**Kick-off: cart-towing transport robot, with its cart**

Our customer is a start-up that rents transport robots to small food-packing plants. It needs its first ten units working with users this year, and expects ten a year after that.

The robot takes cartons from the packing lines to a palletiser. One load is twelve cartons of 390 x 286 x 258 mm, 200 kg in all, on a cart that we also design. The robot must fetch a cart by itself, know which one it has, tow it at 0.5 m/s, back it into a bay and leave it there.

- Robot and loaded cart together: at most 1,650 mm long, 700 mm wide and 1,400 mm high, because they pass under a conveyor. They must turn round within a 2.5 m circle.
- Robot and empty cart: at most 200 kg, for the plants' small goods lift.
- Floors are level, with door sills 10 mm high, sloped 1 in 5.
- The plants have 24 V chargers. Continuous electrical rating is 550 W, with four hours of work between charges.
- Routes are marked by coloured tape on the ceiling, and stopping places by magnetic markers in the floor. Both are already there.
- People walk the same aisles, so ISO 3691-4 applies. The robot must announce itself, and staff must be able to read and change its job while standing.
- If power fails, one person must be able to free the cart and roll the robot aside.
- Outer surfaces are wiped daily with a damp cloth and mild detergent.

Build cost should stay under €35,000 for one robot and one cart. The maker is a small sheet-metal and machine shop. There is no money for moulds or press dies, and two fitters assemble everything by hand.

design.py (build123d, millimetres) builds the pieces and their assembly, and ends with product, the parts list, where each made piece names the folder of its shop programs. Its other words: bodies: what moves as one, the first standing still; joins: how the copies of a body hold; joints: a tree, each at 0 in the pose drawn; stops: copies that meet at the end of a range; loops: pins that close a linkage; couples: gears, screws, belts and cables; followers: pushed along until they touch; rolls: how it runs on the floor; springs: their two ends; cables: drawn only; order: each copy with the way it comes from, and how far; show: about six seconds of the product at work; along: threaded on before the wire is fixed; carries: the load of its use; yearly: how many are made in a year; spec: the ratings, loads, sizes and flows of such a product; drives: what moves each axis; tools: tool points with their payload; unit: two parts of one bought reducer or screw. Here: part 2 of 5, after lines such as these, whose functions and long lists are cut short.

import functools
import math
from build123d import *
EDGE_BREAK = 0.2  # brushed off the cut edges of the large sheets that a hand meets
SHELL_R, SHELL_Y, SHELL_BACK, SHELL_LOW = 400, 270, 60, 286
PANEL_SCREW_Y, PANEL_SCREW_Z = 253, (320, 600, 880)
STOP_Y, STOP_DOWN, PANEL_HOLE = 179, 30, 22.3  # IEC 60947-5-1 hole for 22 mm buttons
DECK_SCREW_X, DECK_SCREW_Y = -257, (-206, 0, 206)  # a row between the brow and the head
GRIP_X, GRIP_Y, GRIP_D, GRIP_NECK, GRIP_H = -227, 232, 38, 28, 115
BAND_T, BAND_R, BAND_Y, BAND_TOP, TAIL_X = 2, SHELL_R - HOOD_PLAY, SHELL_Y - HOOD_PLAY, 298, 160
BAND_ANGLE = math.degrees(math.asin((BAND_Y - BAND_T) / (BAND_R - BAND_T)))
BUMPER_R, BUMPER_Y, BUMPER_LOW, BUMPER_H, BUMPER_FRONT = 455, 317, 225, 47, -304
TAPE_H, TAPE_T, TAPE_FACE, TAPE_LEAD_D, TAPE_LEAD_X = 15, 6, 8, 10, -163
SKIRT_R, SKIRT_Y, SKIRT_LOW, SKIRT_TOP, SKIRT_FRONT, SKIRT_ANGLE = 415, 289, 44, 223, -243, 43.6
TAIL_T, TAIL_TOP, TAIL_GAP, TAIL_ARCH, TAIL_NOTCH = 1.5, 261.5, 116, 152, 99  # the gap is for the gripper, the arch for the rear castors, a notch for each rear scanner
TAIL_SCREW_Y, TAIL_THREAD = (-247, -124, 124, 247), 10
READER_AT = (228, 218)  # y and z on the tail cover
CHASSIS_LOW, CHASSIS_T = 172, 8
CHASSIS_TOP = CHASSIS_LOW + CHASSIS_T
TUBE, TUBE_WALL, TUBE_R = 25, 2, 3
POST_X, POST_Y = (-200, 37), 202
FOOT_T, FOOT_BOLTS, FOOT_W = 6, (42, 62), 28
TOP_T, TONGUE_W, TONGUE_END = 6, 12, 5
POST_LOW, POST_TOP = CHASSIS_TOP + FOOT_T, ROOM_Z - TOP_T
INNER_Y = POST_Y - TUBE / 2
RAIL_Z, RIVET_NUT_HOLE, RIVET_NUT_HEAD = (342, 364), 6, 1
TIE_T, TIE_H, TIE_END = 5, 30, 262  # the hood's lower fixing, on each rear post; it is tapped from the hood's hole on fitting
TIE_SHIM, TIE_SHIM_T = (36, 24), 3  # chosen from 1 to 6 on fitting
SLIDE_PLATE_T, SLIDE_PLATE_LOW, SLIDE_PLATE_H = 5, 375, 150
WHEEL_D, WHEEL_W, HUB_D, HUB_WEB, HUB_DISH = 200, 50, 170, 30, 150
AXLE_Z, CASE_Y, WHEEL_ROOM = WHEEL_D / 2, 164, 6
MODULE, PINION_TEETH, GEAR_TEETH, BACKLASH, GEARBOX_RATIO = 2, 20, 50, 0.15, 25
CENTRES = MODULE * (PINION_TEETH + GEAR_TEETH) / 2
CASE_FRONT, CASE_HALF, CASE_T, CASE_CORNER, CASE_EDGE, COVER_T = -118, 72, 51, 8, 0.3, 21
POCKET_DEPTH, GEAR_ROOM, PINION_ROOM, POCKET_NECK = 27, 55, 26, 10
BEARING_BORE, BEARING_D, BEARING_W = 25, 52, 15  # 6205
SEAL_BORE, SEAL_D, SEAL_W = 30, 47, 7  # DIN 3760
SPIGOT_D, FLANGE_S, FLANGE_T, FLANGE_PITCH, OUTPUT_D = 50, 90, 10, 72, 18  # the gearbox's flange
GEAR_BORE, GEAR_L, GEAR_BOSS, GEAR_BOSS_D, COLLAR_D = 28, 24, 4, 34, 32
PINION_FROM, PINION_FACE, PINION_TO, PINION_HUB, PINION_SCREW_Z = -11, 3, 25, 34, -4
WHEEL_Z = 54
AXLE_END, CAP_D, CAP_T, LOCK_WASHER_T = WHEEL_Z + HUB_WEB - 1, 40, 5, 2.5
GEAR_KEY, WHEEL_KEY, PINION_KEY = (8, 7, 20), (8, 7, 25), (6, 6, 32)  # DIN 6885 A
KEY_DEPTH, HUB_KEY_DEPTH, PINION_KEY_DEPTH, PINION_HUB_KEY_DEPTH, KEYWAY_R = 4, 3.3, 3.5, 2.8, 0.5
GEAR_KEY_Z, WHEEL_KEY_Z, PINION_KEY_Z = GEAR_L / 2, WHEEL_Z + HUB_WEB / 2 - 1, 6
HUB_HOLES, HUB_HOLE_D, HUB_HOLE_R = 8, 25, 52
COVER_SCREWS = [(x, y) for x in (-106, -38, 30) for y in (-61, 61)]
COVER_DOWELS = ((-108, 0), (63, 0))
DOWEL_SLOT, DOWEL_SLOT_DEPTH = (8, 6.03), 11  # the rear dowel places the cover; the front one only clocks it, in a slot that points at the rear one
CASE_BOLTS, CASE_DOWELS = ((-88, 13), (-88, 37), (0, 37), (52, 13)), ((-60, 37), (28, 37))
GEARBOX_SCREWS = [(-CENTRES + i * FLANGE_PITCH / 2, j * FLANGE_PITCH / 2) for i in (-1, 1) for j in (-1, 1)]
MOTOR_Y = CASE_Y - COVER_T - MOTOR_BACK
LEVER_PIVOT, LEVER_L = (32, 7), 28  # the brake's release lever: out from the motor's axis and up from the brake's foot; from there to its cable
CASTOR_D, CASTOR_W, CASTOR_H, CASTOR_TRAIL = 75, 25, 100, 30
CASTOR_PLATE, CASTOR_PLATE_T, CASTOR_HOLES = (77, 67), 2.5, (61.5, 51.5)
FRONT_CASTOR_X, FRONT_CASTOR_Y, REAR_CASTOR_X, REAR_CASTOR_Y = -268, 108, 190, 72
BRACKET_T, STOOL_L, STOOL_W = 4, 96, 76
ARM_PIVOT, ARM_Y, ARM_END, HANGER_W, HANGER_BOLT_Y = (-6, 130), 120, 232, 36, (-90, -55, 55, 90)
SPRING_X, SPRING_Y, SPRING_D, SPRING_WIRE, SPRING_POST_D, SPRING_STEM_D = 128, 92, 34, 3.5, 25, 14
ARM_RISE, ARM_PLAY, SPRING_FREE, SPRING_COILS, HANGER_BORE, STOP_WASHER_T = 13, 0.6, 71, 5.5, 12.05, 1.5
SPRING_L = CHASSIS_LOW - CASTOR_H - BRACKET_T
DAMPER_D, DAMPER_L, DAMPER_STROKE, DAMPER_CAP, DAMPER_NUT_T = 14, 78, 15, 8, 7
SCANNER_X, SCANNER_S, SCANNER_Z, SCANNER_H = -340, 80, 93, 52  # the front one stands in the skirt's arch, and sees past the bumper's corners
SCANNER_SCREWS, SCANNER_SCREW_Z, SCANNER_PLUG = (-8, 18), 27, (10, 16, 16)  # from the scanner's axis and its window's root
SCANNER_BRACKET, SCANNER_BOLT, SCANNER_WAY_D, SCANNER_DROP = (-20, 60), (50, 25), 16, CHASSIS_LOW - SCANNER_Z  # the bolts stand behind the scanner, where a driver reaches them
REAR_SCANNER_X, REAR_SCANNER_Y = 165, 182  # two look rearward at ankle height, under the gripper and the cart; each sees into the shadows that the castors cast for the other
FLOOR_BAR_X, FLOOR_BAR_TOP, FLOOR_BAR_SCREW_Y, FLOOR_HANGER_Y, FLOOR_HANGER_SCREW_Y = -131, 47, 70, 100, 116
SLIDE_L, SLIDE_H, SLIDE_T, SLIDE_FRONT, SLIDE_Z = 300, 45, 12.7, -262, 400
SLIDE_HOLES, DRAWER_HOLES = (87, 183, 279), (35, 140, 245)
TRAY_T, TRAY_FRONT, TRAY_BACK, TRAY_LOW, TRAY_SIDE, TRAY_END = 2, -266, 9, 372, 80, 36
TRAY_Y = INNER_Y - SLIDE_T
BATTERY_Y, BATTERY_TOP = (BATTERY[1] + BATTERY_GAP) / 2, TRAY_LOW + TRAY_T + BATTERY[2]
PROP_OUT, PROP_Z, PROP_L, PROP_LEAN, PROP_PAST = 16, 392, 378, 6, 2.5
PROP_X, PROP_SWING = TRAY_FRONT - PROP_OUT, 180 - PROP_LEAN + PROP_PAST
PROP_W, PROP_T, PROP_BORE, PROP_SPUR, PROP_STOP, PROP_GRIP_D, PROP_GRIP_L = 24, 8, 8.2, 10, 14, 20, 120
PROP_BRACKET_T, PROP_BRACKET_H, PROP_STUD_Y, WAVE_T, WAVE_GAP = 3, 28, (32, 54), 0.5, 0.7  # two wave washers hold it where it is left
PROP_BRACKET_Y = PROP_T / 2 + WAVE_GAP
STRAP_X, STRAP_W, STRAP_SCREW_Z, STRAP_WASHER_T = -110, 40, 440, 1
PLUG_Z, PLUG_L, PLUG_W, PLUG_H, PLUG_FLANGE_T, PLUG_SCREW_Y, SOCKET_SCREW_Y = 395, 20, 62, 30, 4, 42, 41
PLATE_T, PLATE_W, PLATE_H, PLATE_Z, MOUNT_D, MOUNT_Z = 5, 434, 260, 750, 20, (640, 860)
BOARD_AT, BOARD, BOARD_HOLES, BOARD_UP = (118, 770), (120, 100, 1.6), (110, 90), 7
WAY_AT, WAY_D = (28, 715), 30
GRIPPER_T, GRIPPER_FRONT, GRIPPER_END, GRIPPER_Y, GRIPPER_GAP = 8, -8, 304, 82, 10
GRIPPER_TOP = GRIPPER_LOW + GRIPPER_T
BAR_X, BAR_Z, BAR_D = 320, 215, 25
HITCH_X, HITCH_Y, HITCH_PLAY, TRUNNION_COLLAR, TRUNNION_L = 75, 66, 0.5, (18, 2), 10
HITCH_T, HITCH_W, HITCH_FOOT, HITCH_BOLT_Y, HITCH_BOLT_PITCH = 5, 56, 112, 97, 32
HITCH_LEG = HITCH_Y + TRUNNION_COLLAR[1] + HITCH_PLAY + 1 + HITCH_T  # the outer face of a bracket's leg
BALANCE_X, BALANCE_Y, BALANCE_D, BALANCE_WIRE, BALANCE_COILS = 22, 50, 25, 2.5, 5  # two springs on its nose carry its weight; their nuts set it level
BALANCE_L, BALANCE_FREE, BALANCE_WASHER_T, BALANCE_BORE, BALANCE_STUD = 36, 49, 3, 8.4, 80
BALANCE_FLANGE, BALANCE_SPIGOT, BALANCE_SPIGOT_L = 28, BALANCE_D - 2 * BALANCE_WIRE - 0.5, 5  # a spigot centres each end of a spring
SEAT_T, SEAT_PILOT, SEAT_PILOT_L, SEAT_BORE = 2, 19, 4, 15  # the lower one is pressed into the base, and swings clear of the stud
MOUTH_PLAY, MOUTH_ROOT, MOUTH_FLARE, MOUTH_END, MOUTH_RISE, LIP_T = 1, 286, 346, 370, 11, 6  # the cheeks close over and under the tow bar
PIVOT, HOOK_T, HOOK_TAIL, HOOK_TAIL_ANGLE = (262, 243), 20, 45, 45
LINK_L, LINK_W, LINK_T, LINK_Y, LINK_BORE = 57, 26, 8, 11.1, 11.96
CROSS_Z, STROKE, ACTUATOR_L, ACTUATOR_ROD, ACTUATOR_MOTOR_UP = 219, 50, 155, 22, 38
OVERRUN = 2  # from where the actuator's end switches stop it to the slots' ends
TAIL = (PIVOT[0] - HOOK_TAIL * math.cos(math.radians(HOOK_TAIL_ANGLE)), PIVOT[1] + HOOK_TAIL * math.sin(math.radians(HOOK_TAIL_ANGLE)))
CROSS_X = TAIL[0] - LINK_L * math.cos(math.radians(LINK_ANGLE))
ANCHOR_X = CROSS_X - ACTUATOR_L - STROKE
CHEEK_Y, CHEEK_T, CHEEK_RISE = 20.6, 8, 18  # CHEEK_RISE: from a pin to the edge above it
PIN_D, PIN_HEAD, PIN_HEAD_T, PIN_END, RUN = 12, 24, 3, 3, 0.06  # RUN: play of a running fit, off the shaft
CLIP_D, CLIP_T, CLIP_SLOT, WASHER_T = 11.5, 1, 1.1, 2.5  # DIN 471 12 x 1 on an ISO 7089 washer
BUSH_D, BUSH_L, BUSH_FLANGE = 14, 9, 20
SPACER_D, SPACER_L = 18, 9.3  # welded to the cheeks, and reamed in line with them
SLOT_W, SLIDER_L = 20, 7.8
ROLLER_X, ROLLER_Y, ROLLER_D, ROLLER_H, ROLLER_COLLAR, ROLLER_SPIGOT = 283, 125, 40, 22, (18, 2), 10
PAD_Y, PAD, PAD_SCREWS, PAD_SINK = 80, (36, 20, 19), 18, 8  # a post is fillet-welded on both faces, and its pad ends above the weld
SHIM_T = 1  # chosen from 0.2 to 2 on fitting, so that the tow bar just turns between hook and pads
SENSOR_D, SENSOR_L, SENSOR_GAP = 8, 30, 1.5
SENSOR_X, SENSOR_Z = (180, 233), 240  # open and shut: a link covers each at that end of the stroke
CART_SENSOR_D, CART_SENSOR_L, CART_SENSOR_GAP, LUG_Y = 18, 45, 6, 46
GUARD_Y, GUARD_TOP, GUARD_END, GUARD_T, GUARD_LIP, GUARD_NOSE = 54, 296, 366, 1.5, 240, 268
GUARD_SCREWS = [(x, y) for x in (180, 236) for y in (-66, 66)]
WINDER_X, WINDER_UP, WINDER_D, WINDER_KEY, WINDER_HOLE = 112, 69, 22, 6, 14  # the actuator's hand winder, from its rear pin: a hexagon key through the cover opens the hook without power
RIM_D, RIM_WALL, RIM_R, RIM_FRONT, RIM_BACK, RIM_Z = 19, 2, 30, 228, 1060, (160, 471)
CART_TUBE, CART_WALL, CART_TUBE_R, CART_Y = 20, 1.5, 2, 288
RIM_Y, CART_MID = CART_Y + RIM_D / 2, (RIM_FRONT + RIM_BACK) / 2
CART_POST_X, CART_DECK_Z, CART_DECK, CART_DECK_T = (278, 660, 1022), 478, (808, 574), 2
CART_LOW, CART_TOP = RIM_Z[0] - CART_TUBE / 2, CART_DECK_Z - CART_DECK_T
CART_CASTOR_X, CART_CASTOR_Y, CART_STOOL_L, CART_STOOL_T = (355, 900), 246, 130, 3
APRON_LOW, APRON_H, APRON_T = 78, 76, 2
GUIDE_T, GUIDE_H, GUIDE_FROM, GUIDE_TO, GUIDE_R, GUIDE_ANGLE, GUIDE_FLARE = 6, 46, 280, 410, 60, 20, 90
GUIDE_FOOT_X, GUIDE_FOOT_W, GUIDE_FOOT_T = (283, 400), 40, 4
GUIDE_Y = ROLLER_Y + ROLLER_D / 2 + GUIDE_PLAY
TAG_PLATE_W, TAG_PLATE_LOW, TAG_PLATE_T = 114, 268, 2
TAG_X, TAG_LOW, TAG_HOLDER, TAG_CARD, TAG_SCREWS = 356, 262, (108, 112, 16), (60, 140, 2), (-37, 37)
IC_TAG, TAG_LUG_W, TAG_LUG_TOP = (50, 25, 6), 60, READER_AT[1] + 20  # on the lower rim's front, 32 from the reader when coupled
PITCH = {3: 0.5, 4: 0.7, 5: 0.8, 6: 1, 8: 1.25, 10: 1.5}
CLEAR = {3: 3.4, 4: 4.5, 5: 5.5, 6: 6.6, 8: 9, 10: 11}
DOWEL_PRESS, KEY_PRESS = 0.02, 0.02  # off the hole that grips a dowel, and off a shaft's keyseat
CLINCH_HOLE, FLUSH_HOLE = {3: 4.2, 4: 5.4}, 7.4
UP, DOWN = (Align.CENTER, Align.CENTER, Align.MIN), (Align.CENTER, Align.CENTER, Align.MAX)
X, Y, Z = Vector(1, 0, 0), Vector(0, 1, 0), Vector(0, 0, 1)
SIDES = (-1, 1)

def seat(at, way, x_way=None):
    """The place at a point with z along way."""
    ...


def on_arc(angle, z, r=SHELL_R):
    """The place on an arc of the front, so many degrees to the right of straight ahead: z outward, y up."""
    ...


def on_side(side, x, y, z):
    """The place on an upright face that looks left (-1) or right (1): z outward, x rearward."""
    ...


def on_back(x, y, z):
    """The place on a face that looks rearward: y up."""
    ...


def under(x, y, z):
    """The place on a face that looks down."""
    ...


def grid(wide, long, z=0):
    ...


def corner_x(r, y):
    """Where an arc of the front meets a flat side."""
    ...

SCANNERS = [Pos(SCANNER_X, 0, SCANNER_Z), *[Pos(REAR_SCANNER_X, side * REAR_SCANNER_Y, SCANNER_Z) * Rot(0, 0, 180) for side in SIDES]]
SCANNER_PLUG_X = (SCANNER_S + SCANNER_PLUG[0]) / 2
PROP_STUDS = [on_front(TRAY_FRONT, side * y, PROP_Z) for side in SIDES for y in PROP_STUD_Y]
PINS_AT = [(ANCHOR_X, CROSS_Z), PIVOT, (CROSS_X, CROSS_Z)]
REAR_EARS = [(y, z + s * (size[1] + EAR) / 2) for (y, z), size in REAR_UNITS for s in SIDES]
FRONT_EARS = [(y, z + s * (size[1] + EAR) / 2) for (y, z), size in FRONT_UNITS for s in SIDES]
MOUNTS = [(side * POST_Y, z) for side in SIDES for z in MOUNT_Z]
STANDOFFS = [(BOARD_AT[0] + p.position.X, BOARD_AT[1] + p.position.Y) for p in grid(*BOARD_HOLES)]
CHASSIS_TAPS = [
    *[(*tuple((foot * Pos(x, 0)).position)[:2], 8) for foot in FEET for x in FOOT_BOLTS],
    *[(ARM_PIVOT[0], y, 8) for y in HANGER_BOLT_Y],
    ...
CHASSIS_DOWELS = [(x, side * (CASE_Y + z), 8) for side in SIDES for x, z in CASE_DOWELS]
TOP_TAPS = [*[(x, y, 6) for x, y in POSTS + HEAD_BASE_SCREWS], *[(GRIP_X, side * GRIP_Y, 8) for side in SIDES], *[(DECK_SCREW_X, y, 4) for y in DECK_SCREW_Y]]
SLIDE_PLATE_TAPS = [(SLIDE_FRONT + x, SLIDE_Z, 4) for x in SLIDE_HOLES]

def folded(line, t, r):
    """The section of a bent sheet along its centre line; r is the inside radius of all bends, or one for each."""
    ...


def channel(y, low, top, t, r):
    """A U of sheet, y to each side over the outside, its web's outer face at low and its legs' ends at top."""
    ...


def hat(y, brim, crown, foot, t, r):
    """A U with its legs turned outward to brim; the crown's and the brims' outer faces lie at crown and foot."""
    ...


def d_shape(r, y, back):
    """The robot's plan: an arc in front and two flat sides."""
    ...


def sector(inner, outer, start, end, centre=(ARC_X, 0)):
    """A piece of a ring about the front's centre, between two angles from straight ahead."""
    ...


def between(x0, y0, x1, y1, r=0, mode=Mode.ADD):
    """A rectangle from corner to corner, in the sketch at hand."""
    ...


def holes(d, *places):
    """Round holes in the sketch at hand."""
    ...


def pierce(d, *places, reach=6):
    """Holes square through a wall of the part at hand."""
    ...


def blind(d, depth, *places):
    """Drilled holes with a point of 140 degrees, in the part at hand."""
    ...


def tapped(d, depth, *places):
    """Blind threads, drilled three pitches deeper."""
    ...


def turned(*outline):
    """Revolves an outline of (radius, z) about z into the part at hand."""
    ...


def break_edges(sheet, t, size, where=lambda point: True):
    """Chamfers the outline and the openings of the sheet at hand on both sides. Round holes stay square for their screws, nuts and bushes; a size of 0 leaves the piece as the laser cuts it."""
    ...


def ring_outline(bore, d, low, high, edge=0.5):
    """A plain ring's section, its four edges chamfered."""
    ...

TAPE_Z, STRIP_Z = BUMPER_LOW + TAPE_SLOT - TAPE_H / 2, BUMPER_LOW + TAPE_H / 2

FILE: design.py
def make_tail_cover(edge=EDGE_BREAK):
    inner, wing = BAND_Y - BAND_T - 0.5, SKIRT_Y - 3
    with BuildPart() as cover:
        with BuildSketch(Plane.XZ):
            add(folded([(SHELL_BACK - 4, TAIL_TOP - TAIL_T / 2), (TAIL_X - TAIL_T / 2, TAIL_TOP - TAIL_T / 2), (TAIL_X - TAIL_T / 2, SKIRT_LOW)], TAIL_T, TAIL_T))
        extrude(amount=wing, both=True)
        with BuildSketch(Plane.YZ):
            between(-TAIL_GAP, CHASSIS_TOP - 2, TAIL_GAP, SHELL_LOW, 3)
            between(-REAR_SCANNER_Y, 0, REAR_SCANNER_Y, TAIL_ARCH)
            for side in SIDES:
                between(side * REAR_SCANNER_Y - TAIL_NOTCH / 2, 0, side * REAR_SCANNER_Y + TAIL_NOTCH / 2, CHASSIS_LOW + 1, 3)
                between(side * inner, CHASSIS_LOW - 4, side * SHELL_R, SHELL_LOW, 3)
            with Locations(*[(y, CHASSIS_LOW + CHASSIS_T / 2) for y in TAIL_SCREW_Y]):
                Circle(CLEAR[4] / 2)
        extrude(amount=TAIL_X, mode=Mode.SUBTRACT)
        pierce(PANEL_HOLE, on_back(TAIL_X, *READER_AT))
        break_edges(cover, TAIL_T, edge)
    return cover.part


# ---------------------------------------------------------------- Chassis and frame

def make_chassis_plate():
    wheel_y = CASE_Y + WHEEL_Z - 3
    with BuildPart() as plate:
        with BuildSketch():
            add(d_shape(BAND_R - BAND_T, BAND_Y - BAND_T, TAIL_X - TAIL_T))
            for side in SIDES:
                between(-76, side * wheel_y, 76, side * SHELL_R, 6, Mode.SUBTRACT)
                between(-190, side * 140, -125, side * 235, 12, Mode.SUBTRACT)
                between(-CENTRES - LEVER_PIVOT[0] - LEVER_L - 10, side * MOTOR_Y - 10, -CENTRES, side * MOTOR_Y + 10, 4, Mode.SUBTRACT)  # the brake's lever passes here
            between(-CENTRES - 38, -MOTOR_Y - 50, -CENTRES + 38, MOTOR_Y + 50, 8, Mode.SUBTRACT)
            between(-275, -45, -150, 45, 12, Mode.SUBTRACT)
            between(40, -55, 105, 55, 12, Mode.SUBTRACT)
            holes(CLEAR[8], *[(x, side * (CASE_Y + z)) for side in SIDES for x, z in CASE_BOLTS])
            holes(SCANNER_WAY_D + 4, *[tuple((scanner * Pos(SCANNER_PLUG_X, 0)).position)[:2] for scanner in SCANNERS])
            for x, y, size in CHASSIS_TAPS + CHASSIS_DOWELS:
                holes(size, (x, y))
        extrude(amount=CHASSIS_T)
        tapped(4, TAIL_THREAD, *[on_back(TAIL_X - TAIL_T, y, CHASSIS_T / 2) for y in TAIL_SCREW_Y])
    return plate.part


def make_front_band():
    with BuildPart() as band:
        with BuildSketch(Plane.XY.offset(CHASSIS_LOW)):
            add(sector(BAND_R - BAND_T, BAND_R, -BAND_ANGLE, BAND_ANGLE))
        extrude(amount=BAND_TOP - CHASSIS_LOW)
        pierce(TAPE_LEAD_D, on_arc(0, TAPE_Z, BAND_R))
    return band.part


def make_side_band(edge=EDGE_BREAK):
    with BuildPart() as band:
        with BuildSketch():
            between(corner_x(BAND_R - BAND_T, BAND_Y - BAND_T), CHASSIS_LOW, TAIL_X, BAND_TOP)
            between(SHELL_BACK - 8, BUMPER_LOW + BUMPER_H - 2, SHELL_R, SHELL_R, 3, Mode.SUBTRACT)
            holes(TAPE_LEAD_D, (TAPE_LEAD_X, TAPE_Z))
            holes(WHEEL_D + 2 * WHEEL_ROOM, (0, AXLE_Z))  # the wheel comes off through this arch
        extrude(amount=BAND_T)
        break_edges(band, BAND_T, edge)
    return band.part


def square_tube(size, wall, r, length):
    with BuildPart() as tube:
        with BuildSketch():
            RectangleRounded(size, size, r)
            RectangleRounded(size - 2 * wall, size - 2 * wall, r - wall, mode=Mode.SUBTRACT)
        extrude(amount=length)
    return tube.part


def make_rear_post():
    return square_tube(TUBE, TUBE_WALL, TUBE_R, POST_TOP - POST_LOW)


def make_front_post():
    with BuildPart() as post:
        add(make_rear_post())
        pierce(CLEAR[6], *[on_back(0, 0, z - POST_LOW) for z in MOUNT_Z], reach=TUBE)
        pierce(CLEAR[10], *[on_back(TUBE / 2, 0, z - POST_LOW) for z in MOUNT_Z])  # the screws' heads pass, and bear on the far wall
    return post.part


def make_cross_rail():
    with BuildPart() as rail:
        add(square_tube(TUBE, TUBE_WALL, TUBE_R, 2 * INNER_Y))
        pierce(RIVET_NUT_HOLE, *[seat((0, TUBE / 2, INNER_Y + s * SOCKET_SCREW_Y), Y) for s in SIDES])
    return rail.part


def make_hood_tie():
    with BuildPart() as tie:
        with BuildSketch():
            between(INNER_Y + 6, -TIE_H / 2, TIE_END, TIE_H / 2, 4)
            holes(4, (PANEL_SCREW_Y, 0))
        extrude(amount=TIE_T / 2, both=True)
    return tie.part


def make_tie_shim():
    with BuildPart() as shim:
        with BuildSketch():
            between(TIE_END - TIE_SHIM[0], -TIE_SHIM[1] / 2, TIE_END, TIE_SHIM[1] / 2, 4)
            holes(CLEAR[6], (PANEL_SCREW_Y, 0))
        extrude(amount=TIE_SHIM_T / 2, both=True)
    return shim.part


def make_foot():
    with BuildPart() as foot:
        with BuildSketch():
            between(-TUBE / 2 - 6, -FOOT_W / 2, FOOT_BOLTS[1] + 13, FOOT_W / 2, 4)
            holes(CLEAR[8], (0, 0), *[(x, 0) for x in FOOT_BOLTS])
        extrude(amount=FOOT_T)
    return foot.part


def make_slide_plate():
    front, back, top = POST_X[0] + TUBE / 2, POST_X[1] - TUBE / 2, SLIDE_PLATE_LOW + SLIDE_PLATE_H
    with BuildPart() as plate:
        with BuildSketch():
            between(front, SLIDE_PLATE_LOW, back, top)
            between(STRAP_X - 18, STRAP_SCREW_Z - 12, back - 18, top - 18, 8, Mode.SUBTRACT)
            for x, z, size in SLIDE_PLATE_TAPS:
                holes(size, (x, z))
        extrude(amount=SLIDE_PLATE_T)
    return plate.part


def make_top_frame():
    front, back, y = POST_X[0] - TUBE / 2 - 4, POST_X[1] + TUBE / 2 + 2, POST_Y + TUBE / 2 + 4
    with BuildPart() as frame:
        with BuildSketch():
            between(front, -y, back, y, 4)
            for side in SIDES:  # lugs under the grips
                between(GRIP_X - 14, side * (POST_Y - 4), POST_X[0] + 4, side * (GRIP_Y + 13), 6)
            for at in DECK_SCREW_Y:  # tongues under the deck's front edge
                between(DECK_SCREW_X - TONGUE_END, at - TONGUE_W / 2, POST_X[0], at + TONGUE_W / 2, 3)
            between(-170, -175, -3, 175, 15, Mode.SUBTRACT)
            for x, y, size in TOP_TAPS:
                holes(size, (x, y))
        extrude(amount=TOP_T)
    return frame.part


# ---------------------------------------------------------------- Drive units

def gear_outline(teeth):
    """Involute teeth of 20 degrees, the first on +x."""
    pitch, pressure = MODULE * teeth / 2, math.radians(20)
    base, root, tip = pitch * math.cos(pressure), pitch - 1.25 * MODULE, pitch + MODULE
    involute = lambda angle: math.tan(angle) - angle
    half = lambda r: (math.pi * MODULE / 2 - BACKLASH) / (2 * pitch) + involute(pressure) - involute(math.acos(min(base / r, 1)))
    start = max(base, root)
    flank = [start + (tip - start) * f for f in (0, 0.1, 0.3, 0.6, 1)]
    edges = []
    for k in range(teeth):
        at = lambda r, angle: Vector(r, 0).rotate(Axis.Z, 360 * k / teeth + math.degrees(angle))
        step = 2 * math.pi / teeth
        for s in SIDES:
            edges.append(Edge.make_spline([at(r, s * half(r)) for r in flank]))
            if start > root:
                edges.append(Edge.make_line(at(root, s * half(start)), at(start, s * half(start))))
        edges.append(Edge.make_three_point_arc(at(tip, -half(tip)), at(tip, 0), at(tip, half(tip))))
        edges.append(Edge.make_three_point_arc(at(root, half(start)), at(root, step / 2), at(root, step - half(start))))
    return Face(Wire(edges))


def keyway(bore, width, depth, low, high):
    with BuildSketch(Plane.XY.offset(low)) as slot:
        between(0, -width / 2, bore / 2 + depth, width / 2, KEYWAY_R)
    extrude(slot.sketch, high - low, mode=Mode.SUBTRACT)


def bore_outline(d, low, high, edge=0.5):
    return (d / 2 + edge, high), (d / 2, high - edge), (d / 2, low + edge), (d / 2 + edge, low)


GEAR_TIP, PINION_TIP = MODULE * (GEAR_TEETH + 2), MODULE * (PINION_TEETH + 2)


def make_gear():
    with BuildPart() as gear:
        with BuildSketch(Plane.XY.offset(GEAR_BOSS)):
            add(gear_outline(GEAR_TEETH))
            Circle(GEAR_BOSS_D / 2 - 1, mode=Mode.SUBTRACT)
        extrude(amount=GEAR_L - GEAR_BOSS)
        turned(*bore_outline(GEAR_BORE, 0, GEAR_L), (GEAR_BOSS_D / 2, 0), (GEAR_BOSS_D / 2, GEAR_L))
        keyway(GEAR_BORE, GEAR_KEY[0], HUB_KEY_DEPTH, GEAR_BOSS - GEAR_L, GEAR_L)
    return gear.part


def make_pinion():
    with BuildPart() as pinion:
        with BuildSketch(Plane.XY.offset(PINION_FACE)):
            add(gear_outline(PINION_TEETH))
            Circle(PINION_HUB / 2 - 1, mode=Mode.SUBTRACT)
        extrude(amount=PINION_TO - PINION_FACE)
        turned(*bore_outline(OUTPUT_D, PINION_FROM, PINION_TO), (PINION_HUB / 2 - 0.5, PINION_FROM), (PINION_HUB / 2, PINION_FROM + 0.5), (PINION_HUB / 2, PINION_TO))
        keyway(OUTPUT_D, PINION_KEY[0], PINION_HUB_KEY_DEPTH, PINION_FROM, PINION_TO)
        pierce(5, on_back(PINION_HUB / 2, 0, PINION_SCREW_Z))
    return pinion.part


BEARING_SEAT, WHEEL_SEAT = BEARING_BORE + 0.012, BEARING_BORE - 0.03  # m5 and f6
OUTER_BEARING_END, AXLE_THREAD = POCKET_DEPTH + BEARING_W, 18
AXLE_OUTLINE = (
    (BEARING_BORE / 2 - 1, -BEARING_W), (BEARING_SEAT / 2, 1 - BEARING_W), (BEARING_SEAT / 2, 0),
    (GEAR_BORE / 2 - 0.5, 0), (GEAR_BORE / 2 - 0.015, 0.5), (GEAR_BORE / 2 - 0.015, GEAR_L), (COLLAR_D / 2, GEAR_L),
    (COLLAR_D / 2, POCKET_DEPTH), (BEARING_SEAT / 2, POCKET_DEPTH), (BEARING_SEAT / 2, OUTER_BEARING_END - 1),
    (WHEEL_SEAT / 2, OUTER_BEARING_END), (WHEEL_SEAT / 2, AXLE_END - 1), (BEARING_BORE / 2 - 1, AXLE_END),
)
AXLE_KEYS = ((GEAR_BORE, GEAR_KEY_Z, GEAR_KEY), (BEARING_BORE, WHEEL_KEY_Z, WHEEL_KEY))


def key_place(d, depth, z):
    return seat((d / 2 - depth, 0, z), X, Z)


def make_axle():
    with BuildPart() as axle:
        turned((0, -BEARING_W), *AXLE_OUTLINE, (0, AXLE_END))
        for d, z, (width, _, length) in AXLE_KEYS:
            with BuildSketch(Plane(key_place(d, KEY_DEPTH, z))):
                SlotOverall(length, width - KEY_PRESS)
            extrude(amount=KEY_DEPTH, mode=Mode.SUBTRACT)
        tapped(8, AXLE_THREAD, (0, 0, AXLE_END))
    return axle.part


def make_seal_sleeve():
    with BuildPart() as sleeve:
        turned(*ring_outline(BEARING_BORE, SEAL_BORE, 0, WHEEL_Z - OUTER_BEARING_END))
    return sleeve.part


def make_wheel_cap():
    with BuildPart() as cap:
        turned(*ring_outline(CLEAR[8], CAP_D, 0, CAP_T))
    return cap.part


HUB_OUTLINE = (
    *bore_outline(BEARING_BORE, 0, HUB_WEB), (HUB_D / 2 - 1, 0), (HUB_D / 2, 1), (HUB_D / 2, WHEEL_W - 1), (HUB_D / 2 - 1, WHEEL_W),
    (HUB_DISH / 2 + 1, WHEEL_W), (HUB_DISH / 2, WHEEL_W - 1), (HUB_DISH / 2, HUB_WEB),
)


def make_wheel_hub():
    with BuildPart() as hub:
        turned(*HUB_OUTLINE)
        keyway(BEARING_BORE, WHEEL_KEY[0], HUB_KEY_DEPTH, 0, HUB_WEB)
        with PolarLocations(HUB_HOLE_R, HUB_HOLES):
            Hole(HUB_HOLE_D / 2)
    return hub.part


TYRE_BORE, TYRE_EDGE = HUB_D + 0.1, 4


def make_tyre():
    with BuildPart() as tyre:
        turned((TYRE_BORE / 2, 0), (WHEEL_D / 2, 0), (WHEEL_D / 2, WHEEL_W), (TYRE_BORE / 2, WHEEL_W))
        fillet(tyre.edges().filter_by(GeomType.CIRCLE).group_by(SortBy.RADIUS)[-1], TYRE_EDGE)
    return tyre.part


def case_outline():
    with BuildSketch() as outline:
        between(CASE_FRONT, -CASE_HALF, CASE_HALF, CASE_HALF, CASE_CORNER)
    return outline.sketch


def gear_pocket():
    with BuildSketch() as pocket:
        Circle(GEAR_ROOM)
        with Locations((-CENTRES, 0)):
            Circle(PINION_ROOM)
        fillet(pocket.vertices().filter_by(lambda v: abs(v.Y) > 1), POCKET_NECK)
    return pocket.sketch


def dowel_slot():
    with BuildSketch() as slot:
        with Locations(COVER_DOWELS[0]):
            SlotOverall(*DOWEL_SLOT)
    return slot.sketch


def lead_in(d, *places, size=0.5):
    with Locations(*places):
        Cone(d / 2, d / 2 + size, size, align=DOWN, mode=Mode.SUBTRACT)


CASE_THREAD, COVER_THREAD, CASE_DOWEL_DEPTH, COVER_DOWEL_DEPTH = 14, 16, 14, 12
FLANGE_THREAD, BEARING_FLOAT, RELIEF_D, RELIEF_DEPTH = 12, 0.2, 44, 17


def make_gear_case():
    with BuildPart() as case:
        extrude(case_outline(), CASE_T)
        chamfer(case.faces().filter_by(Plane.XY).edges(), CASE_EDGE)
        extrude(gear_pocket(), POCKET_DEPTH, mode=Mode.SUBTRACT)
        Cylinder(BEARING_D / 2, OUTER_BEARING_END, align=UP, mode=Mode.SUBTRACT)
        Cylinder(SEAL_D / 2, CASE_T, align=UP, mode=Mode.SUBTRACT)
        lead_in(BEARING_D, under(0, 0, POCKET_DEPTH))
        lead_in(SEAL_D, (0, 0, CASE_T))
        tapped(6, COVER_THREAD, *[under(x, y, 0) for x, y in COVER_SCREWS])
        blind(6 - DOWEL_PRESS, COVER_DOWEL_DEPTH, *[under(x, y, 0) for x, y in COVER_DOWELS])
        for side in SIDES:  # both long faces are drilled, so that one case serves left and right
            tapped(8, CASE_THREAD, *[seat((x, side * CASE_HALF, z), side * Y) for x, z in CASE_BOLTS])
            blind(8 - DOWEL_PRESS, CASE_DOWEL_DEPTH, *[seat((x, side * CASE_HALF, z), side * Y) for x, z in CASE_DOWELS])
            for d, places in ((8, CASE_BOLTS), (8 - DOWEL_PRESS, CASE_DOWELS)):
                lead_in(d, *[seat((x, side * CASE_HALF, z), side * Y) for x, z in places], size=CASE_EDGE)
    return case.part


def make_gear_cover():
    with BuildPart() as cover:
        with BuildSketch():
            add(case_outline())
            holes(SPIGOT_D, (-CENTRES, 0))
            holes(CLEAR[6], *COVER_SCREWS)
        extrude(amount=-COVER_T)
        Cylinder(BEARING_D / 2, BEARING_W + BEARING_FLOAT, align=DOWN, mode=Mode.SUBTRACT)
        Cylinder(RELIEF_D / 2, RELIEF_DEPTH, align=DOWN, mode=Mode.SUBTRACT)
        lead_in(BEARING_D, (0, 0, 0))
        lead_in(SPIGOT_D, under(-CENTRES, 0, -COVER_T))
        blind(6, COVER_DOWEL_DEPTH, COVER_DOWELS[1])
        extrude(dowel_slot(), -DOWEL_SLOT_DEPTH, mode=Mode.SUBTRACT)
        tapped(6, FLANGE_THREAD, *[under(x, y, -COVER_T) for x, y in GEARBOX_SCREWS])
    return cover.part


# ---------------------------------------------------------------- Castor mounts and sensor brackets

def castor_holes(x, y):
    pierce(CLEAR[8], *[Pos(x, y, CASTOR_H) * p for p in grid(*CASTOR_HOLES)])


def make_castor_stool():
    with BuildPart() as stool:
        with BuildSketch(Plane.XZ):
            add(channel(STOOL_L / 2, CASTOR_H, CHASSIS_LOW, BRACKET_T, BRACKET_T))
        extrude(amount=STOOL_W / 2, both=True)
        castor_holes(0, 0)
    return stool.part


def make_swing_arm():  # its flanges taper, so that they pass under the cart's lower rim with the hitch right down
    x, z = ARM_PIVOT
    with BuildPart() as arm:
        with BuildSketch(Plane.YZ):
            add(channel(ARM_Y, CASTOR_H, z + 16, BRACKET_T, BRACKET_T))
        extrude(amount=ARM_END, both=True)
        with BuildSketch(Plane.XZ) as side:
            Polygon((x - 16, CASTOR_H), (ARM_END, CASTOR_H), (ARM_END, z - 12), (x + 30, z + 16), (x - 16, z + 16), align=None)
            fillet(side.vertices().filter_by(lambda v: v.Y > CASTOR_H + 1), 6)
            holes(BUSH_D, ARM_PIVOT)
        extrude(amount=ARM_Y, both=True, mode=Mode.INTERSECT)
        with BuildSketch(Plane.XY.offset(CASTOR_H)):
            between(x + 10, -REAR_CASTOR_Y, SPRING_X - 30, REAR_CASTOR_Y, 12)
        extrude(amount=BRACKET_T, mode=Mode.SUBTRACT)
        for side in SIDES:
            castor_holes(REAR_CASTOR_X, side * REAR_CASTOR_Y)
            pierce(SPRING_STEM_D + 6, (SPRING_X, side * SPRING_Y, CASTOR_H))
        pierce(DAMPER_D + 0.5, (SPRING_X, 0, CASTOR_H))
    return arm.part


HANGER_Y = ARM_Y - BRACKET_T - 1 - ARM_PLAY


def make_arm_hanger():
    x, z = ARM_PIVOT
    with BuildPart() as hanger:
        with BuildSketch(Plane.YZ.offset(x)):
            add(channel(HANGER_Y, CHASSIS_LOW, z - 16, BRACKET_T, BRACKET_T))
        extrude(amount=HANGER_W / 2, both=True)
        pierce(HANGER_BORE, seat((x, 0, z), Y), reach=ARM_Y)
        pierce(CLEAR[8], *[(x, y, CHASSIS_LOW) for y in HANGER_BOLT_Y])
    return hanger.part


SPRING_POST_L, SPRING_STEM_L = CHASSIS_LOW - CASTOR_H, BRACKET_T + ARM_RISE


def make_spring_post():
    with BuildPart() as post:
        turned((CLEAR[6] / 2, 0), (SPRING_STEM_D / 2 - 0.5, 0), (SPRING_STEM_D / 2, 0.5), (SPRING_STEM_D / 2, SPRING_STEM_L), (SPRING_POST_D / 2, SPRING_STEM_L),
               (SPRING_POST_D / 2, SPRING_POST_L), (CLEAR[6] / 2, SPRING_POST_L))
    return post.part


def coil(d, wire, length):
    with BuildPart() as spring:
        Cylinder(d / 2, length, align=UP)
        Hole(d / 2 - wire)
    return spring.part


def make_arm_spring():
    return coil(SPRING_D, SPRING_WIRE, SPRING_L)


SCANNER_BRACKET_T, FLOOR_HANGER_T = 3, 2


def make_scanner_bracket():
    (front, back), low = SCANNER_BRACKET, SCANNER_SCREW_Z - 14
    with BuildPart() as bracket:
        with BuildSketch(Plane.YZ.offset(front)):
            add(channel(SCANNER_S / 2 + SCANNER_BRACKET_T, SCANNER_DROP, low, SCANNER_BRACKET_T, 4))
        extrude(amount=back - front)
        with BuildSketch(Plane.XZ):
            Polygon((SCANNER_SCREWS[1] + 12, low), (back, low), (back, SCANNER_H), align=None)
            between(front, SCANNER_H, 0, SCANNER_DROP)  # room for the tips of the cart's guides when the hitch dips
            with Locations((SCANNER_SCREWS[0], SCANNER_SCREW_Z)):
                Circle(CLEAR[5] / 2)
            with Locations((SCANNER_SCREWS[1], SCANNER_SCREW_Z)):  # levels the scanner
                SlotOverall(10, CLEAR[5], rotation=90)
        extrude(amount=SCANNER_S, both=True, mode=Mode.SUBTRACT)
        pierce(CLEAR[6], *[(SCANNER_BOLT[0], side * SCANNER_BOLT[1], SCANNER_DROP) for side in SIDES])
        pierce(SCANNER_WAY_D, (SCANNER_PLUG_X, 0, SCANNER_DROP))
    return bracket.part

def make_floor_hanger():
    with BuildPart() as hanger:
        with BuildSketch(Plane.YZ):
            add(hat(FLOOR_HANGER_Y, FLOOR_HANGER_SCREW_Y + 10, FLOOR_BAR_TOP, CHASSIS_LOW, FLOOR_HANGER_T, FLOOR_HANGER_T))
        extrude(amount=11, both=True)
        pierce(CLEAR[4], *[(0, s * FLOOR_BAR_SCREW_Y, FLOOR_BAR_TOP) for s in SIDES])
        pierce(CLEAR[5], *[(0, s * FLOOR_HANGER_SCREW_Y, CHASSIS_LOW) for s in SIDES])
    return hanger.part


# ---------------------------------------------------------------- Battery drawer and electronics plate

def make_battery_tray():
    middle, half, relief = (TRAY_FRONT + TRAY_BACK) / 2, (TRAY_BACK - TRAY_FRONT) / 2, 2 * TRAY_T + 1
    with BuildPart() as tray:
        with BuildSketch(Plane.YZ.offset(middle)):
            add(channel(TRAY_Y, TRAY_LOW, TRAY_LOW + TRAY_SIDE, TRAY_T, TRAY_T))
        extrude(amount=half - relief - TRAY_T, both=True)
        with BuildSketch(Plane.XZ):
            with Locations((middle, 0)):
                add(channel(half, TRAY_LOW, TRAY_LOW + TRAY_END, TRAY_T, TRAY_T))
        extrude(amount=TRAY_Y - relief - TRAY_T, both=True)
        pierce(CLEAR[4], *[on_side(side, SLIDE_FRONT + x, TRAY_Y, SLIDE_Z) for side in SIDES for x in DRAWER_HOLES])
        pierce(4, *[on_back(TRAY_BACK, s * PLUG_SCREW_Y, PLUG_Z) for s in SIDES])
        pierce(FLUSH_HOLE, *[on_side(side, STRAP_X, TRAY_Y, STRAP_SCREW_Z) for side in SIDES])  # flush nuts leave the walls smooth inside
        pierce(5, *PROP_STUDS)
    return tray.part


def make_battery_strap():
    with BuildPart() as strap:
        with BuildSketch(Plane.YZ):
            add(channel(TRAY_Y + TRAY_T, BATTERY_TOP + TRAY_T, STRAP_SCREW_Z - 12, TRAY_T, TRAY_T))
        extrude(amount=STRAP_W / 2, both=True)
        with BuildSketch(Plane.XZ):  # slots, so that the strap is drawn down on batteries of any height within 2
            with Locations((0, STRAP_SCREW_Z)):
                SlotCenterToCenter(4, CLEAR[5], rotation=90)
        extrude(amount=INNER_Y, both=True, mode=Mode.SUBTRACT)
    return strap.part


def make_prop():  # along y from its pivot; a spur meets the tray at each end of its swing
    spurs = [Vector(PROP_OUT - PROP_SPUR / 2, up * PROP_STOP).rotate(Axis.Z, -PROP_LEAN - swing) for up, swing in ((1, 0), (-1, PROP_SWING))]
    with BuildPart() as prop:
        with BuildSketch():
            Circle(PROP_W / 2)
            between(-PROP_W / 2, 0, PROP_W / 2, PROP_L - PROP_GRIP_D / 4)
            for spur in spurs:
                SlotCenterPoint(spur / 2, spur, PROP_SPUR)
            holes(PROP_BORE, (0, 0))
            holes(PROP_GRIP_D, (0, PROP_L))
        extrude(amount=PROP_T / 2, both=True)
    return prop.part


def make_prop_grip():  # it is the prop's foot as well
    with BuildPart() as grip:
        Cylinder(PROP_GRIP_D / 2, PROP_GRIP_L)
    return grip.part


def make_prop_bracket():
    x, y = PROP_OUT - PROP_BRACKET_T / 2, PROP_BRACKET_Y + PROP_BRACKET_T / 2
    with BuildPart() as bracket:
        with BuildSketch():
            add(folded([(-PROP_W / 2, y), (x, y), (x, PROP_STUD_Y[1] + 10)], PROP_BRACKET_T, 4))
        extrude(amount=PROP_BRACKET_H / 2, both=True)
        pierce(PROP_BORE, on_side(1, 0, y, 0))
        pierce(CLEAR[5], *[on_back(x, at, 0) for at in PROP_STUD_Y])
    return bracket.part


def make_electronics_plate():
    with BuildPart() as plate:
        with BuildSketch():
            with Locations((0, PLATE_Z)):
                RectangleRounded(PLATE_W, PLATE_H, 6)
            holes(CLEAR[6], *MOUNTS)
            holes(4, *REAR_EARS, *FRONT_EARS)
            holes(CLINCH_HOLE[3], *STANDOFFS)
            holes(WAY_D, WAY_AT)
        extrude(amount=PLATE_T)
    return plate.part


def make_io_board():
    with BuildPart() as board:
        with BuildSketch():
            Rectangle(*BOARD[:2])
            holes(3.2, *grid(*BOARD_HOLES))
        extrude(amount=BOARD[2])
    return board.part


# ---------------------------------------------------------------- Gripper

def make_gripper_base(edge=EDGE_BREAK):
    ear, waist = ROLLER_Y + 17, HITCH_X + HITCH_W / 2 + 12
    with BuildPart() as base:
        with BuildSketch() as outline:
            half = [(GRIPPER_FRONT, HITCH_Y), (waist, HITCH_Y), (waist + 40, GRIPPER_Y), (ROLLER_X - 60, GRIPPER_Y), (ROLLER_X - 15, ear), (GRIPPER_END, ear)]
            Polygon(*[(x, -y) for x, y in half], *half[::-1], align=None)
            fillet(outline.vertices().group_by(Axis.X)[-1], ROLLER_D / 2)  # the rollers stand proud of these corners
            fillet(outline.vertices().filter_by(lambda v: v.X < ROLLER_X - 10), 8)
            between(MOUTH_ROOT - 1, -GRIPPER_PIN_HALF - 1, BAR_X, GRIPPER_PIN_HALF + 1, mode=Mode.SUBTRACT)  # for the cheeks' lower lips
            holes(SEAT_PILOT, *[(BALANCE_X, s * BALANCE_Y) for s in SIDES])
            holes(5, *GUARD_SCREWS)
            holes(ROLLER_SPIGOT, *[(ROLLER_X, s * ROLLER_Y) for s in SIDES])
        extrude(amount=GRIPPER_T)
        break_edges(base, GRIPPER_T, edge)
    return base.part


def make_hitch_bracket():
    y, foot, top = HITCH_LEG - HITCH_T / 2, CHASSIS_TOP + HITCH_T / 2, BAR_Z + 17
    with BuildPart() as bracket:
        with BuildSketch(Plane.YZ):
            add(folded([(y, top), (y, foot), (HITCH_FOOT, foot)], HITCH_T, HITCH_T))
        extrude(amount=HITCH_W / 2, both=True)
        chamfer(bracket.edges().filter_by(Axis.Y).group_by(Axis.Z)[-1], 14)
        pierce(BUSH_D, on_side(1, 0, HITCH_LEG, BAR_Z))
        pierce(CLEAR[8], *[(s * HITCH_BOLT_PITCH / 2, HITCH_BOLT_Y, CHASSIS_TOP) for s in SIDES])
    return bracket.part


def make_balance_spring():
    return coil(BALANCE_D, BALANCE_WIRE, BALANCE_L)


def spring_seat(bore, t):
    """The outline of a flange under z = 0 and of a spigot over it, whose tapered end lets the spring lean."""
    flange, spigot = BALANCE_FLANGE / 2, BALANCE_SPIGOT / 2
    return (flange - 0.5, -t), (flange, 0.5 - t), (flange, 0), (spigot, 0), (spigot, BALANCE_WIRE), (spigot - 0.8, BALANCE_SPIGOT_L), (bore / 2, BALANCE_SPIGOT_L)


def make_balance_washer():
    with BuildPart() as washer:
        turned((BALANCE_BORE / 2, -BALANCE_WASHER_T), *spring_seat(BALANCE_BORE, BALANCE_WASHER_T))
    return washer.part


def make_balance_seat():
    pilot, low = (SEAT_PILOT + ROLLER_PRESS) / 2, -SEAT_T - SEAT_PILOT_L
    with BuildPart() as cup:
        turned((SEAT_BORE / 2, low), (pilot - 0.5, low), (pilot, low + 1), (pilot, -SEAT_T), *spring_seat(SEAT_BORE, SEAT_T))
    return cup.part


def make_cheek():
    low, high, crest = CROSS_Z + CHEEK_RISE, SENSOR_Z + 13, PIVOT[1] + CHEEK_RISE
    mouth = BAR_D / 2 + MOUTH_PLAY
    lip = mouth + MOUTH_RISE + LIP_T
    with BuildPart() as cheek:
        with BuildSketch() as outline:
            Polygon((GRIPPER_FRONT + 4, GRIPPER_TOP), (MOUTH_ROOT, GRIPPER_TOP), (MOUTH_ROOT, BAR_Z - lip), (MOUTH_END, BAR_Z - lip), (MOUTH_END, BAR_Z + lip), (PIVOT[0] + 16, crest),
                    (PIVOT[0] - 12, crest), (SENSOR_X[1] + 8, high), (SENSOR_X[0] - 34, high), (SENSOR_X[0] - 64, low), (GRIPPER_FRONT + 4, low), align=None)
            fillet(outline.vertices().filter_by(lambda v: v.Y > GRIPPER_TOP + 1 and v.X < MOUTH_END - 1), 8)
            SlotCenterPoint((MOUTH_END, BAR_Z), (BAR_X - 1, BAR_Z), 2 * mouth, mode=Mode.SUBTRACT)
            flare = [(MOUTH_FLARE, mouth), (MOUTH_END, mouth + MOUTH_RISE)]
            Polygon(*[(x, BAR_Z - z) for x, z in flare], *[(x, BAR_Z + z) for x, z in flare[::-1]], align=None, mode=Mode.SUBTRACT)
            fillet(outline.vertices().group_by(Axis.X)[-1], 3)
            with Locations((CROSS_X - STROKE / 2, CROSS_Z)):
                SlotCenterToCenter(STROKE + 2 * OVERRUN, SLOT_W, mode=Mode.SUBTRACT)
            holes(PIN_D, *PINS_AT[:2])
            holes(SENSOR_D, *[(x, SENSOR_Z) for x in SENSOR_X])
        extrude(amount=CHEEK_T)
        pierce(4, *[seat((x, z + CHEEK_RISE, CHEEK_T / 2), Y) for x, z in PINS_AT[:2]], reach=CHEEK_RISE)  # set screws keep the actuator's and the hook's pin from turning
    return cheek.part


HOOK_TAIL_AT = (TAIL[0] - PIVOT[0], TAIL[1] - PIVOT[1])


def make_hook():  # its pointed claw draws in a bar that stands 15 off the pads, and is clear of the bar before the sensor reports it open
    jaw, bar, boss = BAR_X + BAR_D / 2 - PIVOT[0], BAR_Z - PIVOT[1], 15
    throat, tip, back = bar + BAR_D / 2 + 2.5, (jaw + 4.5, bar - 20), [(jaw + 18, bar), (jaw + 18, bar + 15), (jaw - 11, 10)]
    with BuildPart() as hook:
        with BuildSketch() as outline:
            Polygon((0, throat), (jaw, throat), (jaw, bar - 8), tip, *back, (0, boss), align=None)
            fillet(outline.vertices().sort_by_distance((jaw, throat))[0], 10)
            fillet(outline.vertices().sort_by_distance(tip)[0], 1.5)
            fillet([outline.vertices().sort_by_distance(p)[0] for p in back], 15)
            SlotCenterPoint((HOOK_TAIL_AT[0] / 2, HOOK_TAIL_AT[1] / 2), (0, 0), 2 * boss)
            holes(BUSH_D, (0, 0), HOOK_TAIL_AT)
        extrude(amount=HOOK_T / 2, both=True)
    return hook.part


def make_link():
    with BuildPart() as link:
        with BuildSketch():
            with Locations((LINK_L / 2, 0)):
                SlotCenterToCenter(LINK_L, LINK_W)
            holes(BUSH_D, (0, 0))
            holes(LINK_BORE, (LINK_L, 0))
        extrude(amount=LINK_T / 2, both=True)
    return link.part


GRIPPER_PIN_HALF, ARM_PIN_HALF = CHEEK_Y + CHEEK_T, HANGER_Y + BUSH_L + 2 * ARM_PLAY
GRIPPER_GROOVE, ARM_GROOVE = 2 * GRIPPER_PIN_HALF + WASHER_T + 0.6, ARM_PIN_HALF + WASHER_T + 0.1  # from a gripper pin's head, and from the arm pin's middle


def clipped_shank(groove, d=PIN_D - RUN):
    """The outline of a pin from its circlip's groove to its end."""
    r, end = d / 2, groove + CLIP_SLOT + PIN_END
    return (r, groove), (CLIP_D / 2, groove), (CLIP_D / 2, groove + CLIP_SLOT), (r, groove + CLIP_SLOT), (r, end - 0.8), (r - 0.8, end), (0, end)


def make_gripper_pin():
    with BuildPart() as pin:
        turned((0, -PIN_HEAD_T), (PIN_HEAD / 2, -PIN_HEAD_T), (PIN_HEAD / 2, 0), ((PIN_D - RUN) / 2, 0), *clipped_shank(GRIPPER_GROOVE))
    return pin.part


def make_arm_pin():
    end = clipped_shank(ARM_GROOVE, PIN_D)
    with BuildPart() as pin:
        turned(*[(r, -z) for r, z in end[::-1]], *end)
    return pin.part


ROLLER_GROOVE, ROLLER_PRESS = ROLLER_COLLAR[1] + ROLLER_H + 0.3, 0.04


def make_roller_pin():
    spigot, (collar, rise) = (ROLLER_SPIGOT + ROLLER_PRESS) / 2, ROLLER_COLLAR
    with BuildPart() as pin:
        turned((0, -GRIPPER_T), (spigot - 0.5, -GRIPPER_T), (spigot, 1 - GRIPPER_T), (spigot, 0), (collar / 2, 0), (collar / 2, rise), ((PIN_D - RUN) / 2, rise), *clipped_shank(ROLLER_GROOVE))
    return pin.part


def make_trunnion():
    spigot, journal, (collar, rise) = (PIN_D + ROLLER_PRESS) / 2, (PIN_D - RUN) / 2, TRUNNION_COLLAR
    with BuildPart() as pin:
        turned((0, -GRIPPER_T), (spigot - 0.5, -GRIPPER_T), (spigot, 1 - GRIPPER_T), (spigot, 0), (collar / 2, 0), (collar / 2, rise), (journal, rise),
               (journal, rise + TRUNNION_L), (journal - 0.8, rise + TRUNNION_L + 0.8), (0, rise + TRUNNION_L + 0.8))
    return pin.part


def make_guide_roller():
    with BuildPart() as roller:
        turned(*ring_outline(PIN_D + 0.1, ROLLER_D, 0, ROLLER_H))
    return roller.part


def make_slide_roller():
    with BuildPart() as roller:
        turned(*ring_outline(PIN_D, SLOT_W - 0.1, 0, SLIDER_L))
    return roller.part


def make_spacer():
    with BuildPart() as spacer:
        turned(*ring_outline(PIN_D, SPACER_D, 0, SPACER_L))
    return spacer.part


def upright(width, d, *places):
    with BuildPart() as post:
        with BuildSketch() as outline:
            between(-width / 2, GRIPPER_TOP - BAR_Z, width / 2, BAR_Z - GRIPPER_TOP)
            fillet(outline.vertices().group_by(Axis.Y)[-1], 4)
            holes(d, *[(x, 0) for x in places])
        extrude(amount=-GRIPPER_T)
    return post.part


def make_pad_post():
    return upright(PAD[0], 5, -PAD_SCREWS / 2, PAD_SCREWS / 2)


def make_sensor_lug():
    return upright(CART_SENSOR_D + 10, CART_SENSOR_D, 0)


def make_trunnion_lug():
    return upright(PAD[0], PIN_D, 0)


def pad_outline():
    with BuildSketch() as outline:
        RectangleRounded(*PAD[:2], 4)
    return outline.sketch


def make_pad():
    with BuildPart() as pad:
        extrude(pad_outline(), PAD[2])
        with Locations(*[(s * PAD_SCREWS / 2, 0, PAD[2]) for s in SIDES]):
            CounterBoreHole(CLEAR[5] / 2, 5, PAD_SINK)
    return pad.part


def make_pad_shim():
    with BuildPart() as shim:
        with BuildSketch():
            add(pad_outline())
            holes(CLEAR[5], *[(s * PAD_SCREWS / 2, 0) for s in SIDES])
        extrude(amount=SHIM_T)
    return shim.part


def make_gripper_cover(edge=EDGE_BREAK):
    front, foot_from, foot_to, relief = SHELL_BACK - 4, GUARD_SCREWS[0][0] - 14, GUARD_SCREWS[-1][0] + 14, 3 * GUARD_T + 1
    end, top, chin = GUARD_END - relief, GUARD_TOP - GUARD_T / 2, GUARD_LIP - 12
    with BuildPart() as cover:
        with BuildSketch(Plane.YZ):
            add(hat(GUARD_Y, GUARD_SCREWS[-1][1] + 9, GUARD_TOP, GRIPPER_TOP, GUARD_T, GUARD_T))
        extrude(amount=GUARD_END)
        with BuildSketch(Plane.XZ) as side:
            Polygon((front, GRIPPER_TOP + 12), (foot_from, GRIPPER_TOP + 12), (foot_from, GRIPPER_TOP), (foot_to, GRIPPER_TOP), (foot_to, chin), (PIVOT[0] + 11, chin),
                    (PIVOT[0] + 16, GUARD_LIP), (end, GUARD_LIP), (end, GUARD_TOP), (front, GUARD_TOP), align=None)
            fillet(side.vertices().sort_by_distance((end, GUARD_LIP))[0], 20)
        extrude(amount=GRIPPER_Y, both=True, mode=Mode.INTERSECT)
        with BuildSketch(Plane.XZ):  # a blunt nose
            add(folded([(end - 5, top), (GUARD_END - GUARD_T / 2, top), (GUARD_END - GUARD_T / 2, GUARD_NOSE)], GUARD_T, GUARD_T))
        extrude(amount=GUARD_Y - relief, both=True)
        pierce(CLEAR[5], *[(x, y, GRIPPER_TOP) for x, y in GUARD_SCREWS])
        pierce(WINDER_HOLE, (ANCHOR_X + WINDER_X, 0, GUARD_TOP))
        break_edges(cover, GUARD_T, edge)
    return cover.part


# ---------------------------------------------------------------- Cart

RIM_LEG, LOWER_RIM_LEG = (RIM_BACK - RIM_FRONT) / 2, CART_POST_X[2] + CART_TUBE / 2 - RIM_FRONT


def rim_bow(leg):
    with BuildPart() as rim:
        with BuildLine() as path:
            FilletPolyline((0, -RIM_Y), (leg, -RIM_Y), (leg, RIM_Y), (0, RIM_Y), radius=RIM_R)
        with BuildSketch(Plane.YZ):
            with Locations((-RIM_Y, 0)):
                Circle(RIM_D / 2)
                Circle(RIM_D / 2 - RIM_WALL, mode=Mode.SUBTRACT)
        sweep(path=path.wire())
    return rim.part


def make_rim_half():
    return rim_bow(RIM_LEG)


def make_lower_rim():
    return rim_bow(LOWER_RIM_LEG)


CART_POST_L, SHORT_RUNG_L, LONG_RUNG_L, TOW_BAR_L = CART_TOP - CART_LOW, 2 * (CART_Y - CART_TUBE), 2 * (CART_Y - CART_WALL), 2 * (GUIDE_Y + GUIDE_T) + 8


def make_cart_post():
    return square_tube(CART_TUBE, CART_WALL, CART_TUBE_R, CART_POST_L)


def make_short_rung():
    return square_tube(CART_TUBE, CART_WALL, CART_TUBE_R, SHORT_RUNG_L)


def make_long_rung():
    return square_tube(CART_TUBE, CART_WALL, CART_TUBE_R, LONG_RUNG_L)


def make_tube_cap():  # smaller than the tube, to leave a groove for the weld
    with BuildPart() as cap:
        with BuildSketch():
            RectangleRounded(CART_TUBE - 1, CART_TUBE - 1, CART_TUBE_R)
        extrude(amount=CART_WALL)
    return cap.part


def make_cart_deck(edge=EDGE_BREAK):
    with BuildPart() as deck:
        with BuildSketch():
            RectangleRounded(*CART_DECK, RIM_R - RIM_D / 2)
        extrude(amount=CART_DECK_T)
        break_edges(deck, CART_DECK_T, edge)
    return deck.part


def make_cart_stool():
    with BuildPart() as stool:
        with BuildSketch(Plane.YZ):
            add(channel(CART_Y - CART_CASTOR_Y, CASTOR_H, CART_LOW, CART_STOOL_T, 4))
        extrude(amount=CART_STOOL_L / 2, both=True)
        castor_holes(0, 0)
    return stool.part


def make_apron():
    with BuildPart() as apron:
        with BuildSketch():
            RectangleRounded(CART_STOOL_L, APRON_H, 6)
        extrude(amount=APRON_T)
    return apron.part


def make_guide():
    centre = (GUIDE_FROM, GUIDE_Y + GUIDE_R)
    with BuildPart() as guide:
        with BuildSketch():
            between(GUIDE_FROM, GUIDE_Y, GUIDE_TO, GUIDE_Y + GUIDE_T)
            add(sector(GUIDE_R - GUIDE_T, GUIDE_R, -90, GUIDE_ANGLE - 90, centre))
            with Locations(Pos(*centre) * Rot(0, 0, -GUIDE_ANGLE)):
                between(-GUIDE_FLARE, -GUIDE_R, 0, GUIDE_T - GUIDE_R)
        extrude(amount=GUIDE_H / 2, both=True)
        fillet(guide.edges().filter_by(lambda edge: abs(edge.length - GUIDE_T) < 1e-6).group_by(Axis.X)[0], 15)
        pierce(BAR_D + 0.3, seat((BAR_X, GUIDE_Y, 0), Y), reach=GUIDE_T)
    return guide.part


def make_guide_foot():
    y, low, top = GUIDE_Y + GUIDE_T, RIM_Z[0] + CART_TUBE / 2, BAR_Z + GUIDE_H / 2 - 4
    with BuildPart() as foot:
        with BuildSketch():
            Polygon((y, low), (y + GUIDE_FOOT_W, low), (y + GUIDE_FOOT_W, low + 6), (y + 8, top), (y, top), align=None)
        extrude(amount=GUIDE_FOOT_T / 2, both=True)
    return foot.part


def make_tag_lug():
    with BuildPart() as lug:
        with BuildSketch():
            between(-TAG_LUG_W / 2, RIM_Z[0] - 5, TAG_LUG_W / 2, TAG_LUG_TOP, 5)
        extrude(amount=TAG_PLATE_T)
    return lug.part


def make_tow_bar():
    with BuildPart() as bar:
        Cylinder(BAR_D / 2, TOW_BAR_L)
    return bar.part


TAG_SCREW_Z, TAG_BACK, TAG_LEDGE, TAG_SEAT = TAG_LOW + TAG_HOLDER[1] / 2, 8, 5, 5


def make_tag_plate():
    front = CART_POST_X[0] + CART_TUBE / 2
    with BuildPart() as plate:
        with BuildSketch():
            between(front, TAG_PLATE_LOW, front + TAG_PLATE_W, CART_TOP)
            holes(CLEAR[4], *[(TAG_X + x, TAG_SCREW_Z) for x in TAG_SCREWS])
        extrude(amount=TAG_PLATE_T)
    return plate.part


def make_tag_holder():
    (width, height, deep), slot = TAG_HOLDER, TAG_CARD[0] / 2 + 0.5
    top = TAG_BACK + TAG_CARD[2] + 0.5
    with BuildPart() as holder:
        with BuildSketch():
            RectangleRounded(width, height, 6)
        extrude(amount=deep)
        with BuildSketch(Plane.XZ.offset(height / 2 - TAG_LEDGE)):  # the card slides in from above, behind two lips
            half = [(slot, TAG_BACK), (slot, top), (slot - 4, top + 4), (slot - 4, deep)]
            Polygon(*half, *[(-x, z) for x, z in half[::-1]], align=None)
        extrude(amount=-height, mode=Mode.SUBTRACT)
        with Locations(*[(x, 0, deep) for x in TAG_SCREWS]):
            CounterBoreHole(CLEAR[4] / 2, 4.5, deep - TAG_SEAT)
    return holder.part


# ---------------------------------------------------------------- Standard parts

def hexagon(flats, low, high, mode=Mode.ADD):
    with BuildSketch(Plane.XY.offset(low)) as section:
        RegularPolygon(flats / 2, 6, major_radius=False)
    extrude(section.sketch, high - low, mode=mode)


def shank(d, length):
    tip = 0.6 * PITCH[d]
    return (0, -length), (d / 2 - tip, -length), (d / 2, tip - length), (d / 2, 0)


@functools.cache
def make_cap_screw(d, length):  # ISO 4762
    head, key = {3: (5.5, 2.5), 4: (7, 3), 5: (8.5, 4), 6: (10, 5), 8: (13, 6)}[d]
    with BuildPart() as screw:
        turned(*shank(d, length), (head / 2, 0), (head / 2, 0.9 * d), (head / 2 - 0.1 * d, d), (0, d))
        hexagon(key, d / 2, d, Mode.SUBTRACT)
    return screw.part
